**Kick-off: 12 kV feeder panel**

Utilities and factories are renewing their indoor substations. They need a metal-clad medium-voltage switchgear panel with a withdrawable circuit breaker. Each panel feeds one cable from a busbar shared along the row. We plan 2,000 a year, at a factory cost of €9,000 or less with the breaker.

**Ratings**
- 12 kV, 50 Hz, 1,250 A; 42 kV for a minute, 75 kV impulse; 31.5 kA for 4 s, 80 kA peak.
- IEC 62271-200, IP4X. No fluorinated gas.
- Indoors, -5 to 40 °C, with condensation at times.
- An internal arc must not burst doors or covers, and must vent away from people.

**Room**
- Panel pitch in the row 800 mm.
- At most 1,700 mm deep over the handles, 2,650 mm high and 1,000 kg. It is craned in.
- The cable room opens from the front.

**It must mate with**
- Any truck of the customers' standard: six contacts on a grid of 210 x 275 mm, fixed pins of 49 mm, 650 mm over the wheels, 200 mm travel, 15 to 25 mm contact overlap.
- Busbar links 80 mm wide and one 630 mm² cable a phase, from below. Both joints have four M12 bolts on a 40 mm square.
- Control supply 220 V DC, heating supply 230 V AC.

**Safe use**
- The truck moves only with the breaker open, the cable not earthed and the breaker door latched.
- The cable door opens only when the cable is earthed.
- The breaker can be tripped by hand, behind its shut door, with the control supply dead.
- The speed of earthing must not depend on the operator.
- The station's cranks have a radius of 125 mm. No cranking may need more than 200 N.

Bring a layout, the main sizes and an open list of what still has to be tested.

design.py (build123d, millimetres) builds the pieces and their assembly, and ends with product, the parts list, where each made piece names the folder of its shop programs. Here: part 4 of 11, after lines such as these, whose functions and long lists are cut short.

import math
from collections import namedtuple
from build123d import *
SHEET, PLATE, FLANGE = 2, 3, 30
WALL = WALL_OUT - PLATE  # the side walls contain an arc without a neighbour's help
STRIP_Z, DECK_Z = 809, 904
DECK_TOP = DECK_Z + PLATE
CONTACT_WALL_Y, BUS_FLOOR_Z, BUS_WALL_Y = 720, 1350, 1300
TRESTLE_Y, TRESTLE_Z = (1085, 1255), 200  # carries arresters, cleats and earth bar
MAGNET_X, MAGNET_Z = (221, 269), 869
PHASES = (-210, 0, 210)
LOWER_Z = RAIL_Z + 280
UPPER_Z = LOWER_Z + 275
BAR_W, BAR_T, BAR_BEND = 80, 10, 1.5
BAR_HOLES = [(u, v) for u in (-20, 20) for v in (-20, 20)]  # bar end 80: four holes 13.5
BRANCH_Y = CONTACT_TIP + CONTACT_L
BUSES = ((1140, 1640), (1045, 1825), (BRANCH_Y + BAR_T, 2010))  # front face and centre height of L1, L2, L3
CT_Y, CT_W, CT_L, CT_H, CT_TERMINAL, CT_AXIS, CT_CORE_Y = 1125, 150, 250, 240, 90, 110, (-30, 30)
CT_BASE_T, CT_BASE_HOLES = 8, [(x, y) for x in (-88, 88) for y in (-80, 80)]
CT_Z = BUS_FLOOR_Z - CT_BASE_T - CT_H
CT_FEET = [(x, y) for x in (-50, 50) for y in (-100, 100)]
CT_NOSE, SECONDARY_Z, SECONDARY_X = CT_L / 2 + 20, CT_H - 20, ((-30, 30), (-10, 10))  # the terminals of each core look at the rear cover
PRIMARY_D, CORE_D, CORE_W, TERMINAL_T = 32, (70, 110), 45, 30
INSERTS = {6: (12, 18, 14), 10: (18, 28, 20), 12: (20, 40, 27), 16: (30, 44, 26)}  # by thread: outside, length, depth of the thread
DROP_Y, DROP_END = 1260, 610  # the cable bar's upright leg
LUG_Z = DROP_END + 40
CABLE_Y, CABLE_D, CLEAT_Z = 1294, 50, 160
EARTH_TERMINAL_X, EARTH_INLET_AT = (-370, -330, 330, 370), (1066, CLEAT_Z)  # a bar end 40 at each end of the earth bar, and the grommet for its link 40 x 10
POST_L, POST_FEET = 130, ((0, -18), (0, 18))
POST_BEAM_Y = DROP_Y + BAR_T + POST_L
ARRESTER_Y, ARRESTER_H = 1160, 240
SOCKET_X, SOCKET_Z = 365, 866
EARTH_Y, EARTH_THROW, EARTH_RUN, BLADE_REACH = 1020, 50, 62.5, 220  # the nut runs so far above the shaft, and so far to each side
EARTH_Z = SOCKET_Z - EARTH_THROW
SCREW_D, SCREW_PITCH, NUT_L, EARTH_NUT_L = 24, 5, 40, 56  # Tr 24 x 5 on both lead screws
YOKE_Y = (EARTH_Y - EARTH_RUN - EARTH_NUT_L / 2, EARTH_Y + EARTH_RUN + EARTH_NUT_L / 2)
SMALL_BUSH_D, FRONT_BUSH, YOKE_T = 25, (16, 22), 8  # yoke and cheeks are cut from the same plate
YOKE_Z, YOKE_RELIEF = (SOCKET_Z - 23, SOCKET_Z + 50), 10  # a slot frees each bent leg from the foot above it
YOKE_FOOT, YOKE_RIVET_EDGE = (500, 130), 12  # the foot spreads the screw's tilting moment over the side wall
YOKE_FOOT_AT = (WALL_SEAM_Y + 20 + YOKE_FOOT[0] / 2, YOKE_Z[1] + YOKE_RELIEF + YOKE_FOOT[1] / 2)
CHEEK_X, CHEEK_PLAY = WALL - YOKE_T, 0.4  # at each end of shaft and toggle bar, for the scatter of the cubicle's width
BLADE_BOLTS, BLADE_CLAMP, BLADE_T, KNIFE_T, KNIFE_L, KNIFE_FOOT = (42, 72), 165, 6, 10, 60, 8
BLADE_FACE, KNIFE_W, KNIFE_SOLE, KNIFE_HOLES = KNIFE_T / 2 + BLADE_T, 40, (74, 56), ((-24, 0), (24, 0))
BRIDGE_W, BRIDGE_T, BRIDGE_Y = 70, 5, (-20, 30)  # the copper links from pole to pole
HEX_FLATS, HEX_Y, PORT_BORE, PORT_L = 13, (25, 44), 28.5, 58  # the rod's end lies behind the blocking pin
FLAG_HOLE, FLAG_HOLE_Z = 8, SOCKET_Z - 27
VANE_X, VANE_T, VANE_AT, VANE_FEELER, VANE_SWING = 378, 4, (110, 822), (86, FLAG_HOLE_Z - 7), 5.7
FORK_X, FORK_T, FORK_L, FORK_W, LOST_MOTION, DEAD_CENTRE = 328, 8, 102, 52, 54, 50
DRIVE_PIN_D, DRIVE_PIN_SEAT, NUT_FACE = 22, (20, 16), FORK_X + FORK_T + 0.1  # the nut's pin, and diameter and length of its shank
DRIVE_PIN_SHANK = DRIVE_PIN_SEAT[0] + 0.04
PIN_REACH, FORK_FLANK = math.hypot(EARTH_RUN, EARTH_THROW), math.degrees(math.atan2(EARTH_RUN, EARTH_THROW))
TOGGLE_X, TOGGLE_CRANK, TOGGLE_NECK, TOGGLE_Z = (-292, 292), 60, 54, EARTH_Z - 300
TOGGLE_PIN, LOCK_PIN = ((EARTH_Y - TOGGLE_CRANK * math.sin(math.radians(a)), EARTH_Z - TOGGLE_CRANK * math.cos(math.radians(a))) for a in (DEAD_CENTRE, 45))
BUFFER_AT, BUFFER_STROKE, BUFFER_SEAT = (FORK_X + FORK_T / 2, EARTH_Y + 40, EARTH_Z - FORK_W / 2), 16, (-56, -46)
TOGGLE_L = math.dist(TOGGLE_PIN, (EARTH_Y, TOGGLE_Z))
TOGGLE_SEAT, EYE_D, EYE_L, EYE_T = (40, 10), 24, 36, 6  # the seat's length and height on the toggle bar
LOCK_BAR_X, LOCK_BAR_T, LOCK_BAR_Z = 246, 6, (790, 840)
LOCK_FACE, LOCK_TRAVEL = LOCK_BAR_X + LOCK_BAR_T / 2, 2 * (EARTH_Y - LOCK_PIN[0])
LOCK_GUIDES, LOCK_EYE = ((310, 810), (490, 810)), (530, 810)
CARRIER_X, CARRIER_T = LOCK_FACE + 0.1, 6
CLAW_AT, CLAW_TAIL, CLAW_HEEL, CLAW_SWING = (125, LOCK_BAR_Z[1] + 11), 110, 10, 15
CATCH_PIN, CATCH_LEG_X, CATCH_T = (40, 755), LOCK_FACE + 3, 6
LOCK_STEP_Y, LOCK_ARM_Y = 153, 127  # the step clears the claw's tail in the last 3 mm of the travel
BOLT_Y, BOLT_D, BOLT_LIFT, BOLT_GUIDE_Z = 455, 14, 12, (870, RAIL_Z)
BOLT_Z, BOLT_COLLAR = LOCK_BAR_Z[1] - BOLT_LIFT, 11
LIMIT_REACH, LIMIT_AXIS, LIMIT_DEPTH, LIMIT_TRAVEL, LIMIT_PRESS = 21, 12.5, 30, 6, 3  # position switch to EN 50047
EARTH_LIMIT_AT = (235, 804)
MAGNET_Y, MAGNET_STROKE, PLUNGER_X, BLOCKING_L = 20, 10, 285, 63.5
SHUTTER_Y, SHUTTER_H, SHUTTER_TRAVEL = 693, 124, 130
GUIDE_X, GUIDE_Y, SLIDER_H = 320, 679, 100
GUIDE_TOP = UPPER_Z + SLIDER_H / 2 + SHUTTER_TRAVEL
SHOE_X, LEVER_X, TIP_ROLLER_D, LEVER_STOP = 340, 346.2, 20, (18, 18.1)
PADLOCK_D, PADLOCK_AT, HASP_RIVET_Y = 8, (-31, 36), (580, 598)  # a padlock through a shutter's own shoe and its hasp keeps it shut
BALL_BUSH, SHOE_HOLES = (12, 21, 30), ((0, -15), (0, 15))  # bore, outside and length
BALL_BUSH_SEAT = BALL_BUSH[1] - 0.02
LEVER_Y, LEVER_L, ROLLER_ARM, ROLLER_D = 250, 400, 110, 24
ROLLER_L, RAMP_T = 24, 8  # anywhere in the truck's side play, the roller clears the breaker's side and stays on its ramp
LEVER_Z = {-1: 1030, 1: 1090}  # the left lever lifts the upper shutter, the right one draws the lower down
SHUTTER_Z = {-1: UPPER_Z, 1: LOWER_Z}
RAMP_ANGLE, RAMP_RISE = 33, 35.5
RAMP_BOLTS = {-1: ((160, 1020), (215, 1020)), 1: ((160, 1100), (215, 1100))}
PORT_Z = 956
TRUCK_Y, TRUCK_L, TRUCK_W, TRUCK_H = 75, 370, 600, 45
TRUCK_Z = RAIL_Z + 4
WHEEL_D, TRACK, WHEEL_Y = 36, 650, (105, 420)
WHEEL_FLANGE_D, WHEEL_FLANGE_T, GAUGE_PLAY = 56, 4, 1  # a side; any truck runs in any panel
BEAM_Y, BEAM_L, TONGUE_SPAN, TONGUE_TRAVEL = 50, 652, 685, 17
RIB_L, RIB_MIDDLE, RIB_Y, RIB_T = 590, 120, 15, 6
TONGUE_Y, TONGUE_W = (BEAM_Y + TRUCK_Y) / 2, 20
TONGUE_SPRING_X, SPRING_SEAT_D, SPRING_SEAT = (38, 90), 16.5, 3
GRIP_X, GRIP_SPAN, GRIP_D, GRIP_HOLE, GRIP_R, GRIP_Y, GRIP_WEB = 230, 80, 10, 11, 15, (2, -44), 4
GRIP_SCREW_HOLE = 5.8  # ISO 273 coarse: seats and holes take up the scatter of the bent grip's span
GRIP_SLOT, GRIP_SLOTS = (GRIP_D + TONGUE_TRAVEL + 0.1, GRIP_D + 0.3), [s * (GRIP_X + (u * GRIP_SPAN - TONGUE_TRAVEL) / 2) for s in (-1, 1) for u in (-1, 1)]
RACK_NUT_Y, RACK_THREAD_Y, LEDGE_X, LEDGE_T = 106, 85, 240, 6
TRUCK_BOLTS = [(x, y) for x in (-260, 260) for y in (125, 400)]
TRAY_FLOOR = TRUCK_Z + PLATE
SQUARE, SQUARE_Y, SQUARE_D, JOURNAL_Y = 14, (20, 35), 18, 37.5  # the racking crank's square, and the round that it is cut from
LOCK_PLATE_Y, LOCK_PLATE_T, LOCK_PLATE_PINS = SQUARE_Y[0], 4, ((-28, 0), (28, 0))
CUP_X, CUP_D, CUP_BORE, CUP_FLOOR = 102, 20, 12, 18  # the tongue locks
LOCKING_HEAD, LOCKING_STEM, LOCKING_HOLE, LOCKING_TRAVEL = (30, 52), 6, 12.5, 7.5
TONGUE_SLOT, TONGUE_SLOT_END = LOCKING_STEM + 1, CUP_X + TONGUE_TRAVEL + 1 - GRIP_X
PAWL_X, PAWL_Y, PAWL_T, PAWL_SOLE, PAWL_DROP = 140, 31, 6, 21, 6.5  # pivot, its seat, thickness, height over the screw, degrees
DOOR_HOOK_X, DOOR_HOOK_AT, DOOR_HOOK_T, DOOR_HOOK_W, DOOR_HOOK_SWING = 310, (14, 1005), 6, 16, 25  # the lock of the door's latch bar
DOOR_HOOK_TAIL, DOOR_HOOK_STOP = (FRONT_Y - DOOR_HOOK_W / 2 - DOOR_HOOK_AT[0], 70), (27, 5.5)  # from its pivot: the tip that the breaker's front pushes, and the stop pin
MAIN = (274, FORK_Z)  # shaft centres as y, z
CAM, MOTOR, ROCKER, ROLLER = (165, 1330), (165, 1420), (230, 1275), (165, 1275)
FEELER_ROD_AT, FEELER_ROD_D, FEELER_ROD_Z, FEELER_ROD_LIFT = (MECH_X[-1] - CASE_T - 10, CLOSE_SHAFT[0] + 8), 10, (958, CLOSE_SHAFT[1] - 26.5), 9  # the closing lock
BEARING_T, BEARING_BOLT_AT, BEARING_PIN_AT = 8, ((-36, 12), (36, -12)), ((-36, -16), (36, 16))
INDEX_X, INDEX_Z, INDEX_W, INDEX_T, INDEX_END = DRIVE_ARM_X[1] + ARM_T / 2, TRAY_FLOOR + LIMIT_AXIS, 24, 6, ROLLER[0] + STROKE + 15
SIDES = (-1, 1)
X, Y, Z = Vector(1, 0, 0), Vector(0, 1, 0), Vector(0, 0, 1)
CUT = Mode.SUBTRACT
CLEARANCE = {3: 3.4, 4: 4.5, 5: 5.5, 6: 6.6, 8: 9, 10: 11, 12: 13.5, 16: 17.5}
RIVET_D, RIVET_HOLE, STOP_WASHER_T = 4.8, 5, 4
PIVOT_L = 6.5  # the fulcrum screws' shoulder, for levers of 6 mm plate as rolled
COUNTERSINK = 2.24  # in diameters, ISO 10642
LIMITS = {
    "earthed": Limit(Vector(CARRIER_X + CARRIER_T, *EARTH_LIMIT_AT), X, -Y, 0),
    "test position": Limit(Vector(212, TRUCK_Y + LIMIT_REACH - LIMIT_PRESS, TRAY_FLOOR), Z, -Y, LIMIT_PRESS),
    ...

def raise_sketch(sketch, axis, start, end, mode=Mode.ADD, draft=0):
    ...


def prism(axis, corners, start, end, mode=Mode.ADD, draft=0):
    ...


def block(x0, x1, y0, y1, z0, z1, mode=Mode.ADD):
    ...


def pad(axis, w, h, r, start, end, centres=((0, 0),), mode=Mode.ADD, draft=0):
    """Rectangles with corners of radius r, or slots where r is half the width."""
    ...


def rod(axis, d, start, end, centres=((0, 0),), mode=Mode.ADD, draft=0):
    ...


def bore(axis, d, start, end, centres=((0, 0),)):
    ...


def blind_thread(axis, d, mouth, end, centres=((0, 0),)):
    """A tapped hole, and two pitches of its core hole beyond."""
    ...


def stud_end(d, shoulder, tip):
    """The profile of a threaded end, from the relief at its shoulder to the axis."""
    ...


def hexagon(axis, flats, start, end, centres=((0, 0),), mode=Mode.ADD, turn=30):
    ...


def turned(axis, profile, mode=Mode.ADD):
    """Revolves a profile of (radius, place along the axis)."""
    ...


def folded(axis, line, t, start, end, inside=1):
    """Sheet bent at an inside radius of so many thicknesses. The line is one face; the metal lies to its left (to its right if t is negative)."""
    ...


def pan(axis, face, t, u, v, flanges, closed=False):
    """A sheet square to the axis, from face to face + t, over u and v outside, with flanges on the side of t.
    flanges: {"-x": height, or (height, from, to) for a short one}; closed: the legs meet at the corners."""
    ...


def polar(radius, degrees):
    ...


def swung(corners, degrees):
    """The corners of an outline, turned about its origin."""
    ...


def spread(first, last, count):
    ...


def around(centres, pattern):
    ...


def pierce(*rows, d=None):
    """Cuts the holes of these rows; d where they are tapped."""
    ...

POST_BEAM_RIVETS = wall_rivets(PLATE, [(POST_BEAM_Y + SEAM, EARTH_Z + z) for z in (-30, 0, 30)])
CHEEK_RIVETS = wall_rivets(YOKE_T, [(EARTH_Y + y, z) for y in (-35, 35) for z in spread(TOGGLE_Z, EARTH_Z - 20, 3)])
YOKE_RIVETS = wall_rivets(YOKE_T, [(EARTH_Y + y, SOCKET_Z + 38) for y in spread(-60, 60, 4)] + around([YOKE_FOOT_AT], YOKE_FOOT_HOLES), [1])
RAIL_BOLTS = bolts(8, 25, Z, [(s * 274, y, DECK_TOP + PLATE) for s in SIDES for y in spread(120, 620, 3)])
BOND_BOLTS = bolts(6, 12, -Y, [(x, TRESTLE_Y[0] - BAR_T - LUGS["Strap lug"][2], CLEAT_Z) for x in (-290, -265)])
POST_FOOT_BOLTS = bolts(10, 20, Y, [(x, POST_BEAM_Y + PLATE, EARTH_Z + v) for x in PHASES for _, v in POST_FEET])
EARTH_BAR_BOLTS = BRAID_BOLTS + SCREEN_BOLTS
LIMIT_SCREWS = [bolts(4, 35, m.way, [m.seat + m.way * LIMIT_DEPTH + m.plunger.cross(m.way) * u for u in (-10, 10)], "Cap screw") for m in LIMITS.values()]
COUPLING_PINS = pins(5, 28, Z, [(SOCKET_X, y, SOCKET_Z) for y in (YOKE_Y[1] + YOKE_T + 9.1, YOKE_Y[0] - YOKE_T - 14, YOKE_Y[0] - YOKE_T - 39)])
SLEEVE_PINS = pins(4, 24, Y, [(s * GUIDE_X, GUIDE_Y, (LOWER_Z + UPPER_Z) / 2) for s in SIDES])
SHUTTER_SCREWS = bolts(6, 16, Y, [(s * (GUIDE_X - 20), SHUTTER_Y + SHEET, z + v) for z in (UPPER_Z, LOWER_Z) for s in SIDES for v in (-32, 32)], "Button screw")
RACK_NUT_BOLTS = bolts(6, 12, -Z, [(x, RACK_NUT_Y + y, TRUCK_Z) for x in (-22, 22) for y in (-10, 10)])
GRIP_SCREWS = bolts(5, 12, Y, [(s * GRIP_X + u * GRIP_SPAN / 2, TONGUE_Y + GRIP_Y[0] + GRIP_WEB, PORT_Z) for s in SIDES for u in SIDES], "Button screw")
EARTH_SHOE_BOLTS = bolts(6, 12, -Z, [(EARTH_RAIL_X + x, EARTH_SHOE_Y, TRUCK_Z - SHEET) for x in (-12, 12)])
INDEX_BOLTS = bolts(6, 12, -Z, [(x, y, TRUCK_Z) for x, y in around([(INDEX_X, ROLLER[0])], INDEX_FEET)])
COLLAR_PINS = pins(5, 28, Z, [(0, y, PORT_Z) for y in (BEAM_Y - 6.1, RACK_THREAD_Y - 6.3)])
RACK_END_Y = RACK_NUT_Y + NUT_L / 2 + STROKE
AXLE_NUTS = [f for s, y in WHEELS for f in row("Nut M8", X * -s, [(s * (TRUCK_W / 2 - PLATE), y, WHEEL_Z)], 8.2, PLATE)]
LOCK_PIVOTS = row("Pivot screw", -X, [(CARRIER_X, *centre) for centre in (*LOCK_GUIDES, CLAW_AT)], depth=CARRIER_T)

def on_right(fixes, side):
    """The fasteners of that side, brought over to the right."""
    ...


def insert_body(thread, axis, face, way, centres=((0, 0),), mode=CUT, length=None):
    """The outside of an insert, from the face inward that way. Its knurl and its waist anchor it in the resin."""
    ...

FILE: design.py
def upper_branch(phase):
    """From the fixed contact's axis up to the front face of that phase's busbar."""
    back, rise = BUSES[phase][0] - BAR_T - BRANCH_Y, BUSES[phase][1] - UPPER_Z
    bends = ([(0, 95), (back, 95)], [(0, 145), (back, 145 + back)], [])[phase]
    with BuildPart() as bar:
        folded("x", [(0, -28), *bends, (back, rise + BAR_W / 2)], -BAR_T, -BAR_W / 2, BAR_W / 2, BAR_BEND)
        bore("y", CLEARANCE[16], 0, BAR_T)
        bore("y", CLEARANCE[12], back, back + BAR_T, around([(0, rise)], BAR_HOLES))
    return bar.part


def make_left_branch():
    return upper_branch(0)


def make_middle_branch():
    return upper_branch(1)


def make_right_branch():
    return upper_branch(2)


def make_lower_branch():
    drop, reach = CT_Z - BAR_T - LOWER_Z, CT_Y - CT_TERMINAL - BRANCH_Y
    with BuildPart() as bar:
        folded("x", [(0, 28), (0, drop), (reach + 20, drop)], BAR_T, -BAR_W / 2, BAR_W / 2, BAR_BEND)
        bore("y", CLEARANCE[16], 0, BAR_T)
        bore("z", CLEARANCE[12], drop, drop + BAR_T, [(-20, reach), (20, reach)])
    return bar.part


def make_cable_bar():
    reach = CT_Y + CT_TERMINAL - DROP_Y
    with BuildPart() as bar:
        folded("x", [(reach - 20, -BAR_T), (0, -BAR_T), (0, DROP_END - CT_Z)], BAR_T, -BAR_W / 2, BAR_W / 2, BAR_BEND)
        bore("z", CLEARANCE[12], -BAR_T, 0, [(-20, reach), (20, reach)])
        bore("y", CLEARANCE[10], 0, BAR_T, around([(0, EARTH_Z - CT_Z)], KNIFE_HOLES))
        bore("y", CLEARANCE[12], 0, BAR_T, around([(0, LUG_Z - CT_Z)], BAR_HOLES))
    return bar.part


def terminal_forging():
    """Parted in its middle plane; what lies below z = 0 is milled off."""
    top = CT_AXIS + 26
    with BuildPart() as forging:
        for s in SIDES:
            prism("y", [(-35, -4), (35, -4), (35, 40, 6), (23, 44, 6), (23, top, 20), (-23, top, 20), (-23, 44, 6), (-35, 40, 6)], 0, s * TERMINAL_T / 2, draft=3)
        fillet([edge for face in forging.faces().filter_by(Axis.Y) for edge in face.edges()], 3)
    return forging.part


def make_transformer_terminal():
    with BuildPart() as terminal:
        add(terminal_forging())
        block(-40, 40, -20, 20, -10, 0, CUT)
        bore("y", PRIMARY_D + 0.1, -TERMINAL_T / 2, TERMINAL_T / 2, [(0, CT_AXIS)])
        blind_thread("z", 12, 0, 23, [(-20, 0), (20, 0)])
    return terminal.part


def make_transformer_primary():
    with BuildPart() as primary:
        rod("y", PRIMARY_D, -CT_TERMINAL - TERMINAL_T / 2, CT_TERMINAL + TERMINAL_T / 2)
    return primary.part


def make_transformer_core():
    with BuildPart() as core:
        rod("y", CORE_D[1], -CORE_W / 2, CORE_W / 2)
        bore("y", CORE_D[0], -CORE_W / 2, CORE_W / 2)
    return core.part


def make_core_support():
    """Cast beforehand, it carries a core in the mould; the origin is the core's middle."""
    with BuildPart() as support:
        block(-6, 6, -15, 15, 0, CT_H - CT_AXIS)
        bore("y", CORE_D[1], -15, 15)
    return support.part


def make_transformer_winding():
    """250 turns: 1250 to 5 A."""
    with BuildPart() as winding:
        turned("y", [(29, -27), (59, -27), (59, 27), (29, 27)])
        add(make_transformer_core(), mode=CUT)
        block(-9, 9, -18, 18, 50, 60, CUT)  # the turns part round the core's support
    return winding.part


def secondary_leads():
    """Each end of a winding runs straight through the resin to its terminal."""
    return [(Vector(x, CT_NOSE - INSERTS[6][1], SECONDARY_Z), Vector(x, y + 22, CT_AXIS + math.sqrt(57 ** 2 - x ** 2))) for y, pair in zip(CT_CORE_Y, SECONDARY_X) for x in pair]


def lead_rooms():
    return [Solid.make_cylinder(1.25, (end - start).length + 1, Plane(end, z_dir=start - end)) for start, end in secondary_leads()]


def make_transformer_body():
    """Hangs by its base; z = 0 is the face of the primary terminals."""
    with BuildPart() as body:
        pad("z", CT_W, CT_L, 20, CT_H, 5, draft=0.5)
        fillet(body.faces().sort_by(Axis.Z)[0].edges(), 14)
        pad("y", 84, 30, 4, CT_L / 2 - 5, CT_NOSE, [(0, SECONDARY_Z)])
        bore("y", PRIMARY_D, -CT_TERMINAL, CT_TERMINAL, [(0, CT_AXIS)])
        with Locations(*((0, s * CT_TERMINAL, 0) for s in SIDES)):
            add(terminal_forging(), mode=CUT)
        for cast_in in (make_transformer_winding(), make_transformer_core(), make_core_support()):
            with Locations(*((0, y, CT_AXIS) for y in CT_CORE_Y)):
                add(cast_in, mode=CUT)
        insert_body(10, "z", CT_H, -1, CT_FEET)
        insert_body(6, "y", CT_NOSE, -1, [(x, SECONDARY_Z) for pair in SECONDARY_X for x in pair])
        add(lead_rooms(), mode=CUT)
    return body.part


def make_transformer_base():
    """Bolted under the busbar floor from below, so that a transformer is changed from the cable compartment."""
    with BuildPart() as base:
        pad("z", 204, CT_L, 8, -CT_BASE_T, 0)
        bore("z", CLEARANCE[8], -CT_BASE_T, 0, CT_BASE_HOLES)
        with Locations(*CT_FEET):
            CounterSinkHole(CLEARANCE[10] / 2, COUNTERSINK * 10 / 2, CT_BASE_T, 90)
    return base.part


def make_sensing_post():
    sheds = [p for y in spread(25, POST_L - 25, 5) for p in ((39, y - 5), (54, y - 3, 2), (54, y + 3, 2), (39, y + 5))]
    with BuildPart() as post:
        turned("y", [(0, 0), (39, 0, 2), *sheds, (39, POST_L, 2), (0, POST_L)])
        insert_body(10, "y", 0, 1, KNIFE_HOLES)
        insert_body(10, "y", POST_L, -1, POST_FEET)
        bore("y", 12, 0, POST_L)
    return post.part


def make_sensing_capacitor():
    with BuildPart() as capacitor:
        rod("y", 12, 0, POST_L)
    return capacitor.part


def make_post_beam():
    with BuildPart() as beam:
        pan("y", POST_BEAM_Y, PLATE, (-WALL, WALL), (EARTH_Z - 55, EARTH_Z + 55), {"-x": FLANGE, "+x": FLANGE, "-z": 45, "+z": 45})
        bore("y", 14, POST_BEAM_Y, POST_BEAM_Y + PLATE, [(x, EARTH_Z) for x in PHASES])
        pierce(POST_BEAM_RIVETS, POST_FOOT_BOLTS)
    return beam.part


def make_cable_lug():
    axis = CABLE_Y - DROP_Y - BAR_T
    with BuildPart() as lug:
        prism("y", [(-40, 40, 6), (-40, -40), (-16, -62), (16, -62), (40, -40), (40, 40, 6)], 0, 14)
        rod("z", 44, -55, -150, [(0, axis)])
        bore("z", 34, -70, -150, [(0, axis)])
        bore("y", CLEARANCE[12], 0, 14, BAR_HOLES)
    return lug.part


def make_cable_end():
    sheds = [p for z in (340, 400, 460) for p in ((22, z), (42, z - 6), (42, z - 3), (22, z + 10))]
    with BuildPart() as cable:
        turned("z", [(0, 0), (CABLE_D / 2, 0), (CABLE_D / 2, 270), (22, 290), *sheds, (22, LUG_Z - 150), (17, LUG_Z - 150), (17, LUG_Z - 72), (0, LUG_Z - 72)])
    return cable.part


def make_cable_cleat():
    back = TRESTLE_Y[1] - CABLE_Y
    with BuildPart() as cleat:
        prism("z", [(-50, back), (50, back), (50, 10), (24, 35, 15), (-24, 35, 15), (-50, 10)], -24, 24)
        bore("z", CABLE_D, -24, 24)
        bore("y", 8, back, back + 16, [(-38, 0), (38, 0)])
    return cleat.part


def make_surge_arrester():
    sheds = [p for z in spread(40, ARRESTER_H - 40, 7) for p in ((28, z), (48, z - 4), (48, z - 1), (28, z + 9))]
    with BuildPart() as arrester:
        turned("z", [(0, 0), (28, 0), *sheds, (28, ARRESTER_H, 4), (0, ARRESTER_H)])
        bore("z", 10, 0, 20)
        bore("z", 10, ARRESTER_H - 20, ARRESTER_H)
    return arrester.part


def make_arrester_strap():
    back, rise = DROP_Y - ARRESTER_Y, LUG_Z - 20 - TRESTLE_Z - ARRESTER_H
    with BuildPart() as strap:
        folded("x", [(-18, 0), (45, 0), (back, rise - 45), (back, rise + 18)], 2, -36, 36)
        bore("z", CLEARANCE[10], 0, 2)
        bore("y", CLEARANCE[12], back - 2, back, [(-20, rise), (20, rise)])
    return strap.part


def make_earth_bar():
    with BuildPart() as bar:
        pad("x", BAR_T, 40, 1, -390, 390, [(-BAR_T / 2, 0)])
        bore("y", CLEARANCE[10], -BAR_T, 0, [(f.point.X, 0) for f in EARTH_BAR_BOLTS])
        bore("y", CLEARANCE[12], -BAR_T, 0, [(x, 0) for x in EARTH_TERMINAL_X])  # to the station's earth and the next panel
        bore("y", 6, -BAR_T, 0, [(f.point.X, 0) for f in BOND_BOLTS])
    return bar.part


# ======== Earthing switch
# The nut's pin pushes the fork until the two toggle springs pass dead centre. The fork's wide window then lets the shaft run ahead of the
# pin, so that the blades shut (29 J, 4 m/s) and open (38 J) at a speed that the hand has no part in. The knives' friction brakes the closing, and
# the screw presses the blades home; a buffer takes the opening.
def make_switch_cheek():
    drop, through = TOGGLE_Z - EARTH_Z, (-YOKE_T / 2, YOKE_T / 2)
    with BuildPart() as cheek:
        prism("x", [(-50, 24, 6), (-50, drop - 30, 6), (50, drop - 30, 6), (50, 24, 6)], *through)
        bore("x", SMALL_BUSH_D, *through)
        bore("x", 20.2, *through, [(0, drop)])
        bore("x", RIVET_HOLE, *through, [(f.point.Y - EARTH_Y, f.point.Z - EARTH_Z) for f in on_right(CHEEK_RIVETS, 1)])
    return cheek.part


def journalled(shoulder):
    end = WALL - 0.5
    half = [(15, shoulder - 0.5), (14.5, shoulder), (9.97, shoulder), (9.97, end - 0.8), (9.17, end), (0, end)]
    turned("x", [(r, -x) for r, x in half[::-1]] + half)


def make_earthing_shaft():
    with BuildPart() as shaft:
        journalled(CHEEK_X - 3 - CHEEK_PLAY)
    return shaft.part


def make_toggle_bar():
    with BuildPart() as bar:
        journalled(CHEEK_X - CHEEK_PLAY)
        pad("z", TOGGLE_SEAT[0], 30, 0, TOGGLE_SEAT[1], 15, [(x, 0) for x in TOGGLE_X], CUT)
        bore("z", 16.2, -15, 15, [(x, 0) for x in TOGGLE_X])
    return bar.part


def shaft_arm(t, width, reach):
    """A plate that is welded on the earthing shaft and points along z."""
    rod("x", 50, -t / 2, t / 2)
    pad("x", width, abs(reach), 8, -t / 2, t / 2, [(0, reach / 2)])
    bore("x", 30.2, -t / 2, t / 2)

def make_blade_arm():
    with BuildPart() as arm:
        shaft_arm(10, 40, -90)
        bore("x", CLEARANCE[10], -5, 5, [(0, -r) for r in BLADE_BOLTS])
    return arm.part


def make_fork_arm():
    """The window is wider than either snap. Earthed, the nut's pin sits in its outer corner and locks the blades; open, the pin runs on past them."""
    half, through = FORK_W / 2, (-FORK_T / 2, FORK_T / 2)
    opening = FORK_FLANK - LOST_MOTION
    pin_room = [polar(EARTH_THROW, opening), polar(PIN_REACH, opening), (EARTH_RUN, EARTH_THROW), polar(PIN_REACH, FORK_FLANK), polar(EARTH_THROW, FORK_FLANK)]
    with BuildPart() as arm:
        rod("x", FORK_W, *through)
        prism("x", [*swung([(-half, 0), (-half, FORK_L, 13.5), (28, FORK_L, 20)], FORK_FLANK - 90), (FORK_L, 6, 20), (FORK_L, -half, 5), (0, -half)], *through)
        with BuildSketch(mode=Mode.PRIVATE) as window:
            Polygon(*pin_room, align=None)
            offset(amount=DRIVE_PIN_D / 2 + 0.15)
        raise_sketch(window.sketch, "x", *through, CUT)
        bore("x", 30.2, *through)
    return arm.part


def make_buffer_bracket():
    """Welded to the right cheek; the origin is the end of the buffer's rod."""
    (low, high), cheek = BUFFER_SEAT, CHEEK_X - BUFFER_AT[0]
    with BuildPart() as bracket:
        folded("y", [(-20, high), (cheek, high), (cheek, high - 75)], low - high, -70, 24, 1.5)
        bore("z", 25, low, high)
    return bracket.part


def make_buffer():
    return damper_body(25, 106, 8, 46)


def make_buffer_rod():
    return damper_rod(8, 44)


def make_toggle_arm():
    with BuildPart() as arm:
        shaft_arm(10, 28, -TOGGLE_CRANK - 14)
        bore("x", 8, -5, 5, [(0, -TOGGLE_CRANK)])
    return arm.part


def make_toggle_eye():
    """The spring bears on its collar."""
    r, collar = EYE_D / 2, EYE_D / 2 - EYE_L
    with BuildPart() as eye:
        turned("z", [(0, r), (r - 1, r), (r, r - 1), (r, collar), (17, collar), (17, collar - 6), (10.5, collar - 6), (10.5, 1 - TOGGLE_NECK), (9.5, -TOGGLE_NECK), (0, -TOGGLE_NECK)])
        for s in SIDES:
            block(s * EYE_T / 2, s * r, -r, r, collar, r, CUT)
        bore("x", 10.1, -r, r)
        blind_thread("z", 12, -TOGGLE_NECK, 19 - TOGGLE_NECK)
    return eye.part


def make_toggle_rod():
    end = -TOGGLE_L - 20
    with BuildPart() as stem:
        turned("z", [(0, end), (7, end), (8, end + 1), (8, -TOGGLE_NECK), *stud_end(12, -TOGGLE_NECK, 16 - TOGGLE_NECK)])
    return stem.part


def make_earthing_blade():
    with BuildPart() as blade:
        prism("x", [(-20, -26), (20, -26), (20, -BLADE_REACH, 14), (-20, -BLADE_REACH, 14)], -BLADE_T / 2, BLADE_T / 2)
        bore("x", CLEARANCE[10], -BLADE_T / 2, BLADE_T / 2, [(0, -r) for r in (*BLADE_BOLTS, BLADE_CLAMP)])
    return blade.part


def make_earthing_bridge():
    """Short-circuits two neighbouring poles in copper, which spares the steel shaft and the braids in a fault between phases."""
    half, middle, (tip, back) = (PHASES[1] - PHASES[0]) / 2 - BLADE_FACE, -sum(BLADE_BOLTS) / 2, BRIDGE_Y
    with BuildPart() as bridge:
        folded("z", [(half, tip), (half, back), (-half, back), (-half, tip)], BRIDGE_T, middle - BRIDGE_W / 2, middle + BRIDGE_W / 2, BAR_BEND)
        bore("x", CLEARANCE[10], -half, half, [(0, -r) for r in BLADE_BOLTS])
    return bridge.part


def make_blade_spacer():
    """Off the knife, the disc springs draw the blades 0.4 together, onto this sleeve."""
    return sleeve(10.5, 16, KNIFE_T - 0.4)


def knife_sole():
    with BuildPart() as sole:
        pad("y", *KNIFE_SOLE, 6, 0, -KNIFE_FOOT, draft=3)
        fillet(sole.faces().sort_by(Axis.Y)[0].edges(), 1.5)
    return sole.part


def make_earthing_contact():
    half, edge = KNIFE_T / 2, KNIFE_W / 2
    with BuildPart() as contact:
        add(knife_sole())
        prism("y", [(-half, edge, 3), (-half, 8 - edge), (-2, -edge, 1), (2, -edge, 1), (half, 8 - edge), (half, edge, 3)], -KNIFE_FOOT, -KNIFE_L)  # the wedge parts the blades
        bore("y", CLEARANCE[10], 0, -KNIFE_FOOT, KNIFE_HOLES)
    return contact.part


def make_screw_yoke():
    front, rear, inner = YOKE_Y[0] - YOKE_T, YOKE_Y[1] + YOKE_T, SOCKET_X - 21
    back, neck = (WALL - YOKE_T, WALL), (YOKE_Y[0] + YOKE_T, YOKE_Y[1] - YOKE_T)
    with BuildPart() as yoke:
        folded("z", [(FORK_X - 2, front), (WALL, front), (WALL, rear), (inner, rear)], YOKE_T, *YOKE_Z)
        block(*back, *neck, YOKE_Z[1], YOKE_Z[1] + YOKE_RELIEF)
        pad("x", *YOKE_FOOT, YOKE_RIVET_EDGE, *back, [YOKE_FOOT_AT])
        bore("x", YOKE_RELIEF, *back, [(y, YOKE_Z[1] + YOKE_RELIEF / 2) for y in neck])
        bore("y", FRONT_BUSH[1], front, YOKE_Y[0], [(SOCKET_X, SOCKET_Z)])
        bore("y", SMALL_BUSH_D, YOKE_Y[1], rear, [(SOCKET_X, SOCKET_Z)])
        pierce(YOKE_RIVETS)
    return yoke.part


def make_earthing_screw():
    """Tr 24 x 5, right hand. The front journal is under the thread's root, and the nut goes on over it."""
    length, r = YOKE_Y[1] - YOKE_Y[0], FRONT_BUSH[0] / 2 - 0.02
    tip, end = -YOKE_T - 26, length + YOKE_T + 17
    with BuildPart() as screw:
        turned("y", [(0, tip), (r - 1, tip), (r, tip + 1), (r, 0.5), (SCREW_D / 2, 0.5), (SCREW_D / 2, length - 0.5), (9.97, length - 0.5), (9.97, end - 1), (9, end), (0, end)])
        bore("z", 5, -10, 10, [(0, f.point.Y - YOKE_Y[0]) for f in COUPLING_PINS[:2]])
    return screw.part


def make_earthing_nut():
    half = EARTH_NUT_L / 2
    with BuildPart() as nut:
        block(NUT_FACE - SOCKET_X, WALL - YOKE_T - 0.2 - SOCKET_X, -half, half, -18, 18)  # its flank runs along the yoke
        chamfer(nut.edges().filter_by(Axis.Z).group_by(Axis.X)[-1], YOKE_T)
        bore("y", SCREW_D, -half, half)
        bore("x", DRIVE_PIN_SEAT[0], NUT_FACE - SOCKET_X, 0)
    return nut.part


def make_drive_pin():
    """Pressed 0.04 tight into the nut, which lies beyond x = 0. Drawing the blades off the knives, at 6.9 kN, it puts 120 MPa on the bronze."""
    r, shank, length, tip = DRIVE_PIN_D / 2, DRIVE_PIN_SHANK / 2, DRIVE_PIN_SEAT[1], -FORK_T - 2
    with BuildPart() as pin:
        turned("x", [(0, tip), (r - 1, tip), (r, tip + 1), (r, 0), (shank, 0), (shank, length - 0.8), (shank - 0.5, length), (0, length)])
    return pin.part


def make_thrust_collar():
    with BuildPart() as collar:
        turned("y", [(10, -6), (14, -6), (14, 6), (10, 6)])
        bore("z", 5, -14, 14)
    return collar.part


def make_rod_coupling():
    front, back = -YOKE_T - 53, -YOKE_T - 3.1
    with BuildPart() as coupling:
        turned("y", [(8, front), (14, front), (14, back), (8, back)])
        bore("z", 5, -14, 14, [(0, f.point.Y - YOKE_Y[0]) for f in COUPLING_PINS[1:]])
    return coupling.part


def make_earthing_rod():
    with BuildPart() as stem:
        hexagon("y", HEX_FLATS, *HEX_Y)
        rod("y", 15.96, HEX_Y[1], YOKE_Y[0] - YOKE_T - 27)  # bright bar 16 h9
        bore("z", 5, -8, 8, [(0, COUPLING_PINS[2].point.Y)])
    return stem.part


# ======== Interlock
# A crank on the earthing shaft draws the bar back as the blades close. In the first 25 mm its ramp raises the bolt behind the truck;
# a truck that has left the test position stands over the bolt and stops the bar. In the last 3 mm its step frees the claw that holds
# the cable door's latch bar down; once the bar is lifted, the claw's tail has dropped before the step, and the blades stay closed.
def make_interlock_carrier():
    low, through = LOCK_BAR_Z[0] - 8, (CARRIER_X, CARRIER_X + CARRIER_T)
    front, rear, waist = EARTH_LIMIT_AT[0] - 9, LOCK_GUIDES[1][0] + 20, CLAW_AT[1] - 20
    with BuildPart() as carrier:
        folded("y", [(CARRIER_X + 42, DECK_Z), (CARRIER_X, DECK_Z), (CARRIER_X, waist)], CARRIER_T, 100, 640)
        prism("x", [(front, waist), (front, low, 4), (rear, low, 4), (rear, waist)], *through)
        pad("x", 40, 36, 5, CARRIER_X, CARRIER_X + 42, [(BOLT_Y, DECK_Z)], CUT)
        pad("x", 19.4, 170, 5, *through, [(BOLT_Y, DECK_Z)], CUT)  # holds the foot of the bolt's guide against a forced truck
        pierce(RAIL_BOLTS)
        pierce(LOCK_PIVOTS, d=8)
        bore("x", 4, *through, [(f.point.Y, f.point.Z) for f in LIMIT_SCREWS[0]])
    return carrier.part


def make_interlock_bar():
    (low, top), left, end = LOCK_BAR_Z, LOCK_FACE - LOCK_BAR_T, LOCK_EYE[0] + 15
    nose = CLAW_AT[1] + swung([(CLAW_TAIL, -CLAW_HEEL)], -CLAW_SWING)[0][1]  # the open claw rests here
    with BuildPart() as bar:
        folded("z", [(left, LOCK_STEP_Y), (left, LOCK_ARM_Y), (left + 45, LOCK_ARM_Y)], LOCK_BAR_T, low, nose)
        prism("x", [(LOCK_STEP_Y, low), (end, low, 6), (end, BOLT_Z, 6), (BOLT_Y - 3, BOLT_Z), (BOLT_Y - 23, top, 6), (LOCK_STEP_Y, top)], left, LOCK_FACE)
        prism("y", [(left + 45, low), (SOCKET_X + 12, FLAG_HOLE_Z - 12, 6), (SOCKET_X + 12, FLAG_HOLE_Z + 12, 6), (SOCKET_X - 12, FLAG_HOLE_Z + 12, 6),
            (left + 45, nose)], LOCK_ARM_Y, LOCK_ARM_Y + LOCK_BAR_T)
        pad("x", LOCK_TRAVEL + 12, 10.3, 5.15, left, LOCK_FACE, [(y - LOCK_TRAVEL / 2, z) for y, z in LOCK_GUIDES], CUT)
        bore("x", 8, left, LOCK_FACE, [LOCK_EYE])
        bore("y", 6, LOCK_ARM_Y, LOCK_ARM_Y + LOCK_BAR_T, [(SOCKET_X, FLAG_HOLE_Z)])
    return bar.part


def make_interlock_link():
    """Widest in the middle, so that it doesn't buckle if the crank is forced against the open door's claw."""
    length = math.dist(LOCK_EYE, LOCK_PIN)
    with BuildPart() as link:
        edge = [(-13, 13, 10), (60, 22, 50), (length - 60, 22, 50), (length + 13, 13, 10)]
        prism("x", [*((y, -z, r) for y, z, r in edge), *edge[::-1]], 0, LOCK_BAR_T)
        bore("x", 10.1, 0, LOCK_BAR_T, [(0, 0), (length, 0)])
    return link.part


def make_door_claw():
    """Its heavy tail opens it, and its slot then lies level with the stud of the lifted latch bar. Latching the shut door presses the fork down and lifts the tail."""
    stud = (CATCH_PIN[0] - CLAW_AT[0], CATCH_PIN[1] - CLAW_AT[1])
    latched, level = swung([stud], -CLAW_SWING)[0]
    root, mouth, sole, roof = stud[0] + 7, latched - 7, level - 5, level + 9.5
    fork = [(-10, 10), (root, roof + 18, 20), (mouth, roof + 13, 4), (mouth, roof + 2), (mouth + 3, roof), (root, roof, 5), (root, sole, 5), (mouth + 4, sole), (mouth, sole - 3),
            (mouth, sole - 9, 2), (root + 12, sole - 11, 10), (root + 22, roof + 2, 20), (10, -10)]
    with BuildPart() as claw:
        prism("x", [(-15, -CLAW_HEEL), (CLAW_TAIL, -CLAW_HEEL), (CLAW_TAIL, 48, 6), (45, 48, 20), (-15, 14, 10)], 0, LOCK_BAR_T)
        prism("x", swung(fork, CLAW_SWING), 0, LOCK_BAR_T)
        bore("x", 10.1, 0, LOCK_BAR_T)
    return claw.part


def make_truck_bolt():
    r, length = BOLT_D / 2 - 0.05, TRUCK_Z - 2 - BOLT_Z
    with BuildPart() as bolt:
        turned("z", [(0, 0), (r, 0, 6), (r, BOLT_COLLAR - 3), (10, BOLT_COLLAR - 3), (10, BOLT_COLLAR), (r, BOLT_COLLAR), (r, length - 1), (r - 1, length), (0, length)])
    return bolt.part


def make_bolt_guide():
    """z = 0 lies on the deck; thread M22 x 1.5. The rail's foot keeps its hexagon from turning."""
    low, top = (z - DECK_TOP for z in BOLT_GUIDE_Z)
    with BuildPart() as guide:
        hexagon("z", 27, 0, top)
        turned("z", [(0, 0), (9.8, 0), (9.8, -2.5), (11, -2.5), (11, -9.8), (9.8, -11), (9.8, low), (0, low)])
        bore("z", BOLT_D, low, top)
    return guide.part


def make_earthing_flag():
    """Its red end fills the window under the port while the switch is open. It holds the vane down until the blades are home."""
    tip = PLATE + 1 - LOCK_ARM_Y
    with BuildPart() as flag:
        turned("y", [(0, tip), (2, tip), (5, tip + 3), (5, 0), *stud_end(6, 0, 9)])
    return flag.part


def make_earthing_vane():
    """In the blades' last 8 degrees the flag lets its feeler go, and its heavy tail lifts its yellow face behind the window: earthed."""
    face, top, low, (y, z) = PLATE + 1.5, FLAG_HOLE_Z - 5.5, FLAG_HOLE_Z - 15.5, VANE_AT
    with BuildPart() as vane:
        folded("z", [(VANE_X, 20), (VANE_X, face), (SOCKET_X - 6, face)], -VANE_T, low, top)
        prism("x", [(20, low), (y - 40, low, 10), (y + 15, z - 34, 6), (y + 95, z - 34, 6), (y + 95, z, 6), (y + 15, z, 6), (y + 2, FLAG_HOLE_Z, 6), (28, FLAG_HOLE_Z, 4), (20, top)],
              VANE_X - VANE_T, VANE_X)
        bore("x", 7.1, VANE_X - VANE_T, VANE_X, [VANE_AT])
        bore("x", 4, VANE_X - VANE_T, VANE_X, [VANE_FEELER])
    return vane.part


def make_vane_post():
    return washer(5, 16, WALL - VANE_X - 0.1)


def make_lock_magnet():
    """The origin lies on the plunger's axis. While the cable is live the coil is dead, and its spring pushes the plunger out."""
    back = PLATE - MAGNET_Y
    with BuildPart() as magnet:
        pad("y", 64, 36, 3, back, -back)
        bore("x", 10.1, -22, 32)
        bore("y", 4, back, back + 10, [(x - sum(MAGNET_X) / 2, 0) for x in MAGNET_X])
    return magnet.part


def make_lock_plunger():
    with BuildPart() as plunger:
        rod("x", 10, -62, 0)
        bore("x", 5, -11, 0)
    return plunger.part


def make_blocking_pin():
    """Stands across the earthing port, so that the crank can't go on."""
    with BuildPart() as pin:
        turned("x", [(0, BLOCKING_L), (3, BLOCKING_L), (4, BLOCKING_L - 1), (4, 0), *stud_end(5, 0, -9)])
    return pin.part


def make_limit_switch():
    """Its back lies on z = 0; the plunger points to +y."""
    with BuildPart() as body:
        pad("z", 31, 67, 2, 0, LIMIT_DEPTH, [(0, -21.5)])
        pad("z", 28, 43, 0, LIMIT_DEPTH - 0.5, LIMIT_DEPTH, [(0, -30.5)], CUT)
        bore("z", 4.3, 0, LIMIT_DEPTH, [(-10, 0), (10, 0)])
        bore("y", 8.2, -3, 12, [(0, LIMIT_AXIS)])
    return body.part


def make_limit_plunger():
    with BuildPart() as plunger:
        rod("y", 8, 4, LIMIT_REACH, [(0, LIMIT_AXIS)])
        fillet(plunger.edges().sort_by(Axis.Y)[-1], 3.5)
    return plunger.part


# ======== Shutters
def make_shutter():
    with BuildPart() as shutter:
        pad("y", 2 * GUIDE_X - 60, SHUTTER_H, 6, 0, SHEET)
        pad("y", 2 * GUIDE_X - 16, SLIDER_H - 4, 6, 0, SHEET)
        bore("y", CLEARANCE[6], 0, SHEET, [(f.point.X, f.point.Z - UPPER_Z) for f in SHUTTER_SCREWS[:4]])
    return shutter.part


def slider_body(hole):
    block(-30, SHOE_X - GUIDE_X, -14, SHUTTER_Y - GUIDE_Y, -SLIDER_H / 2, SLIDER_H / 2)
    fillet(edges().filter_by(Axis.Z), 1)
    bore("z", hole, -SLIDER_H / 2, SLIDER_H / 2)
    bore("y", 6, -14, 14, [(-20, -32), (-20, 32)])


def make_shutter_slider():
    """At the shutter's idle end. It is loose on its rod, so that it takes no moment and the shutter can't wedge."""
    with BuildPart() as slider:
        slider_body(13)
    return slider.part


def make_drive_slider():
    """At the shoe's end; its two ball bushes take the whole moment of the overhung shutter."""
    with BuildPart() as slider:
        slider_body(BALL_BUSH_SEAT)
        bore("x", 6, 0, 20, SHOE_HOLES)
    return slider.part


def make_shutter_hasp():
    """Riveted to the side wall; z = 0 is the height of the padlock."""
    y, leg = GUIDE_Y + PADLOCK_AT[0], SHOE_X + 7 + PLATE
    with BuildPart() as hasp:
        folded("z", [(WALL, HASP_RIVET_Y[0] - 10), (WALL, y - 33), (leg, y - 33), (leg, y + 12)], PLATE, -12, 12)
        bore("x", PADLOCK_D, leg - PLATE, leg, [(y, 0)])
        bore("x", RIVET_HOLE, WALL - PLATE, WALL, [(v, 0) for v in HASP_RIVET_Y])
    return hasp.part


def make_guide_rod():
    length = GUIDE_TOP - DECK_TOP
    with BuildPart() as guide:
        rod("z", 12, 0, length)
        blind_thread("z", 6, 0, 12)
        blind_thread("z", 6, length, length - 12)
        bore("y", 4, -6, 6, [(0, SLEEVE_PINS[0].point.Z - DECK_TOP)])
    return guide.part


def make_stop_sleeve():
    half = (UPPER_Z - LOWER_Z - SLIDER_H) / 2
    with BuildPart() as sleeve:
        turned("z", [(6.5, -half), (8, -half), (8, half), (6.5, half)])
        bore("y", 4, -8, 8)
    return sleeve.part


def make_guide_bracket():
    back = CONTACT_WALL_Y - GUIDE_Y
    with BuildPart() as bracket:
        folded("x", [(-15, 0), (back, 0), (back, 38)], PLATE, -22, 22)
        bore("z", CLEARANCE[6], 0, PLATE)
        bore("y", RIVET_HOLE, back - PLATE, back, [(-11, 26), (11, 26)])
    return bracket.part


def make_lever_bracket():
    """x = 0 lies on the right wall."""
    face = LEVER_X + 6.1 - WALL
    with BuildPart() as bracket:
        folded("z", [(-4, -64), (-4, -32), (face, -32), (face, 32), (-4, 32), (-4, 64)], -4, -30, 30)
        bore("x", 6, face, face + 4, [LEVER_STOP])
        bore("x", 8, face, face + 4)
        bore("x", RIVET_HOLE, -4, 0, [(y, z) for y in (-52, 52) for z in (-13, 13)])
    return bracket.part


def make_shutter_lever():
    with BuildPart() as lever:
        pad("x", LEVER_L + 30, 30, 15, -3, 3, [(LEVER_L / 2, 0)])
        bore("x", 10.1, -3, 3)
        bore("x", 8, -3, 3, [(ROLLER_ARM, 0), (LEVER_L, 0)])
    return lever.part


def shutter_shoe(side):
    """Bolts to a slider. The roller at the lever's tip lifts the upper one by its sole and presses the lower one down by its toe."""
    tread, toe, (y, z) = LEVER_Z[side] - side * TIP_ROLLER_D / 2 - SHUTTER_Z[side], -62, PADLOCK_AT
    foot = [(-14, tread, 3), (toe, tread), (toe, tread - 14, 4), (14, tread - 26, 6)] if side > 0 else [(-14, tread + 45, 20), (toe, tread + 14, 4), (toe, tread), (14, tread, 6)]
    with BuildPart() as shoe:
        prism("x", [(14, z + 12, 6), (y - 12, z + 12, 8), (y - 12, z - 12, 8), (-14, z - 12, 3), *foot], -3, 3)
        bore("x", CLEARANCE[6], -3, 3, SHOE_HOLES)
        bore("x", PADLOCK_D, -3, 3, [PADLOCK_AT])
    return shoe.part


def make_upper_shoe():
    return shutter_shoe(-1)


def make_lower_shoe():
    return shutter_shoe(1)


def make_tip_roller():
    """It reaches over its screw's head, so that it stays on the shoe when the long lever sways in its end play."""
    with BuildPart() as roller:
        turned("z", [(5.05, 0.2), (TIP_ROLLER_D / 2, 0.2), (TIP_ROLLER_D / 2, 13.5), (8.5, 13.5), (8.5, PIVOT_L - 0.1), (5.05, PIVOT_L - 0.1)])
    return roller.part


def make_shutter_roller():
    with BuildPart() as roller:
        turned("z", [(5.05, 0.1), (ROLLER_D / 2, 0.1), (ROLLER_D / 2, ROLLER_L), (8.5, ROLLER_L), (8.5, 15.9), (5.05, 15.9)])
    return roller.part


def make_shutter_ramp():
    """The origin is the middle of the roller at rest. Two plain holes clear the tips of the shaft bearing's bolts."""
    slope, top, through = math.radians(RAMP_ANGLE), RAMP_RISE - ROLLER_D / 2, (-RAMP_T / 2, RAMP_T / 2)
    on_slope = lambda z: (-(ROLLER_D / 2 + z * math.cos(slope)) / math.sin(slope), z)
    with BuildPart() as ramp:
        prism("x", [(-225, -22), (on_slope(-17)[0], -22), on_slope(-17), (*on_slope(top), 10), (-225, top)], *through)
        for d, holes in ((6, RAMP_BOLTS[-1]), (7, around([MAIN], BEARING_BOLT_AT))):
            bore("x", d, *through, [(y - LEVER_Y - ROLLER_ARM, z - LEVER_Z[-1]) for y, z in holes])
    return ramp.part


# ======== Truck
def make_truck_tray():
    with BuildPart() as tray:
        end = (TRUCK_H, 4 - LEDGE_X, LEDGE_X - 4)
        pan("z", TRUCK_Z, PLATE, (-TRUCK_W / 2, TRUCK_W / 2), (TRUCK_Y, TRUCK_Y + TRUCK_L), {"-x": TRUCK_H, "+x": TRUCK_H, "-y": end, "+y": end})
        pad("y", 29, 60, 14.5, TRUCK_Y, TRUCK_Y + PLATE, [(0, PORT_Z + 15.5)], CUT)
        pad("y", 10, 60, 2, TRUCK_Y, TRUCK_Y + PLATE, [(FEELER_ROD_AT[0], INDEX_Z + 26)], CUT)
        pad("y", INDEX_W + 1, 60, 2, TRUCK_Y, TRUCK_Y + PLATE, [(INDEX_X, INDEX_Z + 26)], CUT)
        bore("y", 10, TRUCK_Y, TRUCK_Y + PLATE, [(LIMITS["test position"].seat.X, INDEX_Z)])
        bore("z", 14, TRUCK_Z, TRAY_FLOOR, [(INDEX_X, ROLLER[0])])  # the index pin can't strike the floor
        pierce(RACK_NUT_BOLTS, AXLE_NUTS, INDEX_BOLTS)
        pierce(*LIMIT_SCREWS[1:3], d=4)
        pierce(EARTH_SHOE_BOLTS, d=6)
    return tray.part


def make_truck_ledge():
    """Welded inside the tray's flank; the breaker is bolted on it."""
    with BuildPart() as ledge:
        block(LEDGE_X, TRUCK_W / 2 - PLATE, TRUCK_Y + 2 * PLATE, TRUCK_Y + TRUCK_L - 2 * PLATE, -LEDGE_T / 2, LEDGE_T / 2)
        bore("z", CLEARANCE[12], -LEDGE_T / 2, LEDGE_T / 2, TRUCK_BOLTS)
    return ledge.part


def make_truck_wheel():
    """Its flange runs inside the rail's step and keeps the tulips in line with the fixed contacts."""
    out, rim, t = (TRACK - TRUCK_W) / 2, WHEEL_FLANGE_D / 2, WHEEL_FLANGE_T
    with BuildPart() as wheel:
        turned("z", [(5.05, 0.1), (10, 0.1), (10.5, 0.6), (rim, 0.6), (rim, t - 1), (rim - 2, t), (WHEEL_D / 2, t), (WHEEL_D / 2, out, 1), (8.5, out), (8.5, 15.9), (5.05, 15.9)])
    return wheel.part


def make_truck_beam():
    deep = TRUCK_Y - BEAM_Y
    with BuildPart() as beam:
        pad("x", deep, TRUCK_H, 3, -BEAM_L / 2, BEAM_L / 2, [(deep / 2, 0)])
        pad("x", deep - 4, TRUCK_H - 4, 1, -BEAM_L / 2, BEAM_L / 2, [(deep / 2, 0)], CUT)
        bore("y", 20.5, 0, 2)
        bore("y", 29, deep - 2, deep)  # the rear thrust collar runs on the bronze bearing
        bore("y", 8.2, 0, 2, [*LOCK_PLATE_PINS, (PAWL_X, 0)])
        bore("y", LOCKING_HOLE, 0, deep, [(s * CUP_X, 0) for s in SIDES])
        bore("y", LOCKING_HOLE, deep - 2, deep, [(f.point.X, 0) for f in GRIP_SCREWS])
        pad("y", *GRIP_SLOT, GRIP_SLOT[1] / 2, 0, 2, [(x, 0) for x in GRIP_SLOTS], CUT)
    return beam.part


def make_beam_rib():
    """Welded under the beam, and deepest where the racking screw bends it: with it the beam bears 7 kN, or 25 N m on the crank. The tulips take 1.6 kN."""
    end, middle, back = RIB_L / 2, RIB_MIDDLE / 2, TRUCK_Y - 1
    with BuildPart() as rib:
        prism("z", [(-end, back), (-end, BEAM_Y, 4), (-middle, RIB_Y, 100), (middle, RIB_Y, 100), (end, BEAM_Y, 4), (end, back)], -RIB_T, 0)
    return rib.part


def make_screw_bearing():
    """Lies in the beam's middle and seats the tongues' springs."""
    floor = TONGUE_SPRING_X[0]
    with BuildPart() as bearing:
        pad("y", 2 * (floor + SPRING_SEAT), 38, 3, 0, 20.6)
        for s in SIDES:
            bore("x", SPRING_SEAT_D, s * floor, s * (floor + SPRING_SEAT), [(TONGUE_Y - BEAM_Y - 2, 0)])
        bore("y", 20, 0, 21)
        bore("y", 8, 0, 21, LOCK_PLATE_PINS)
    return bearing.part


def make_beam_tongue():
    """Its slot slides over the locking pin's stem; the pin's head drops into the seat."""
    heel, seat, tip = (x - GRIP_X for x in (TONGUE_SPRING_X[1] - SPRING_SEAT, CUP_X, TONGUE_SPAN / 2))
    half, legs = TONGUE_W / 2, [(s * GRIP_SPAN / 2, 0) for s in SIDES]
    with BuildPart() as tongue:
        prism("y", [(heel, -half), (tip - 3, -half), (tip, 3 - half), (tip, half - 3), (tip - 3, half), (heel, half)], -half, half)
        pad("y", 2 * (TONGUE_SLOT_END - heel) + TONGUE_SLOT, TONGUE_SLOT, TONGUE_SLOT / 2, -half, half, [(heel, 0)], CUT)
        bore("y", LOCKING_HOLE, -half, LOCKING_HEAD[1] + LOCKING_TRAVEL - TONGUE_Y, [(seat, 0)])
        bore("x", SPRING_SEAT_D, heel, heel + SPRING_SEAT)
        bore("y", GRIP_HOLE, -half, GRIP_Y[0], legs)
        bore("y", GRIP_SCREW_HOLE, -half, half, legs)
        bore("y", GRIP_HOLE, GRIP_Y[0] + GRIP_WEB, half, legs)
    return tongue.part


def make_locking_cup():
    """Welded on the beam's face, y = 0."""
    floor = CUP_FLOOR - BEAM_Y
    with BuildPart() as cup:
        turned("y", [(0, floor), (CUP_BORE / 2, floor), (CUP_BORE / 2, 0), (CUP_D / 2, 0), (CUP_D / 2, floor - 2), (CUP_D / 2 - 1, floor - 3), (0, floor - 3)])
    return cup.part


def make_locking_pin():
    """In the test position the truck holds it back by its stem. Anywhere else its head locks the tongue in the rail."""
    r, stem, (back, shoulder) = CUP_BORE / 2 - 0.1, LOCKING_STEM / 2, (y - TRUCK_Y for y in LOCKING_HEAD)
    with BuildPart() as pin:
        turned("y", [(0, back), (r, back), (r, shoulder - 0.8), (r - 0.8, shoulder), (stem, shoulder), (stem, -0.5), (stem - 0.5, 0), (0, 0)])
    return pin.part


def make_tongue_grip():
    half, (end, bow) = GRIP_SPAN / 2, GRIP_Y
    with BuildPart() as grip:
        with BuildLine() as path:
            FilletPolyline((-half, end), (-half, bow), (half, bow), (half, end), radius=GRIP_R)
        with BuildSketch(Plane((-half, end, 0), z_dir=Y)):
            Circle(GRIP_D / 2)
        sweep(path=path.line)
        blind_thread("y", 5, end, end - 10, [(s * half, 0) for s in SIDES])
    return grip.part


def make_racking_screw():
    """Tr 24 x 5, left hand, so that clockwise cranking drives the truck in. At a lead of 4 degrees it locks itself."""
    tip, flats, journal, shoulder, end = (y - BEAM_Y for y in (*SQUARE_Y, JOURNAL_Y, RACK_THREAD_Y, RACK_END_Y))
    r = SQUARE_D / 2
    with BuildPart() as screw:
        turned("y", [(0, tip), (r - 2, tip), (r, tip + 2), (r, journal), (9.97, journal), (9.97, shoulder), (SCREW_D / 2, shoulder), (SCREW_D / 2, end), (0, end)])
        pad("y", SQUARE, SQUARE, 0, tip, flats, [polar(SQUARE, side) for side in (0, 180)], CUT)
        pad("y", SQUARE, SQUARE, 0, tip, flats, [polar(SQUARE, side) for side in (90, 270)], CUT)
        blind_thread("y", 8, end, end - 16)
        bore("z", 5, -10, 10, [(0, f.point.Y - BEAM_Y) for f in COLLAR_PINS])
    return screw.part


def make_lock_plate():
    """Stands flush with the end of the square, so that the crank's socket goes on only by pushing it back. Its round hole lets it return at any angle of the screw."""
    with BuildPart() as plate:
        pad("y", 80, 36, 6, 0, LOCK_PLATE_T)
        bore("y", SQUARE_D + 0.6, 0, LOCK_PLATE_T)
        bore("y", 10.4, 0, LOCK_PLATE_T, LOCK_PLATE_PINS)
    return plate.part


def make_racking_pawl():
    """With the door open or unlatched, its heel lies on the locking cup and its nose behind the lock plate, so that the truck can't be racked."""
    nose, cup, top = 24 - PAWL_X, CUP_X - PAWL_X, PAWL_SOLE + 13
    heel = CUP_D / 2 - polar(cup, PAWL_DROP)[1]
    with BuildPart() as pawl:
        prism("y", [(11, -11, 10), (11, top, 15), (nose, top, 4), (nose, PAWL_SOLE, 1), (cup - 12, PAWL_SOLE, 3), (cup - 6, heel, 3), (-20, heel, 5), (-9, -11, 10)], 0, -PAWL_T)
        bore("y", 10.1, 0, -PAWL_T)
    return pawl.part


def make_pawl_boss():
    with BuildPart() as boss:
        rod("y", 18, 0, BEAM_Y - PAWL_Y)
        bore("y", 8, 0, BEAM_Y - PAWL_Y)
    return boss.part


# In the test position the breaker's front holds the door hook aside by its tail. In the first 15 mm of the stroke the tail's weight swings
# the hook's foot over the latch dog, and the door's handle can't lift the latch bar until the truck has come back.
def make_hook_lug():
    """Welded on the beam's face and top; the origin is the hook's pivot."""
    face, top = BEAM_Y - DOOR_HOOK_AT[0], PORT_Z + TRUCK_H / 2 - DOOR_HOOK_AT[1]
    with BuildPart() as lug:
        prism("x", [(face, top - 35), (face, top), (face + 10, top), (face + 10, 14, 8), (-12, 14, 10), (-12, -10, 10), (face - 10, top - 35, 5)], -DOOR_HOOK_T, 0)
        bore("x", 8, -DOOR_HOOK_T, 0)
        bore("x", 6, -DOOR_HOOK_T, 0, [DOOR_HOOK_STOP])
    return lug.part
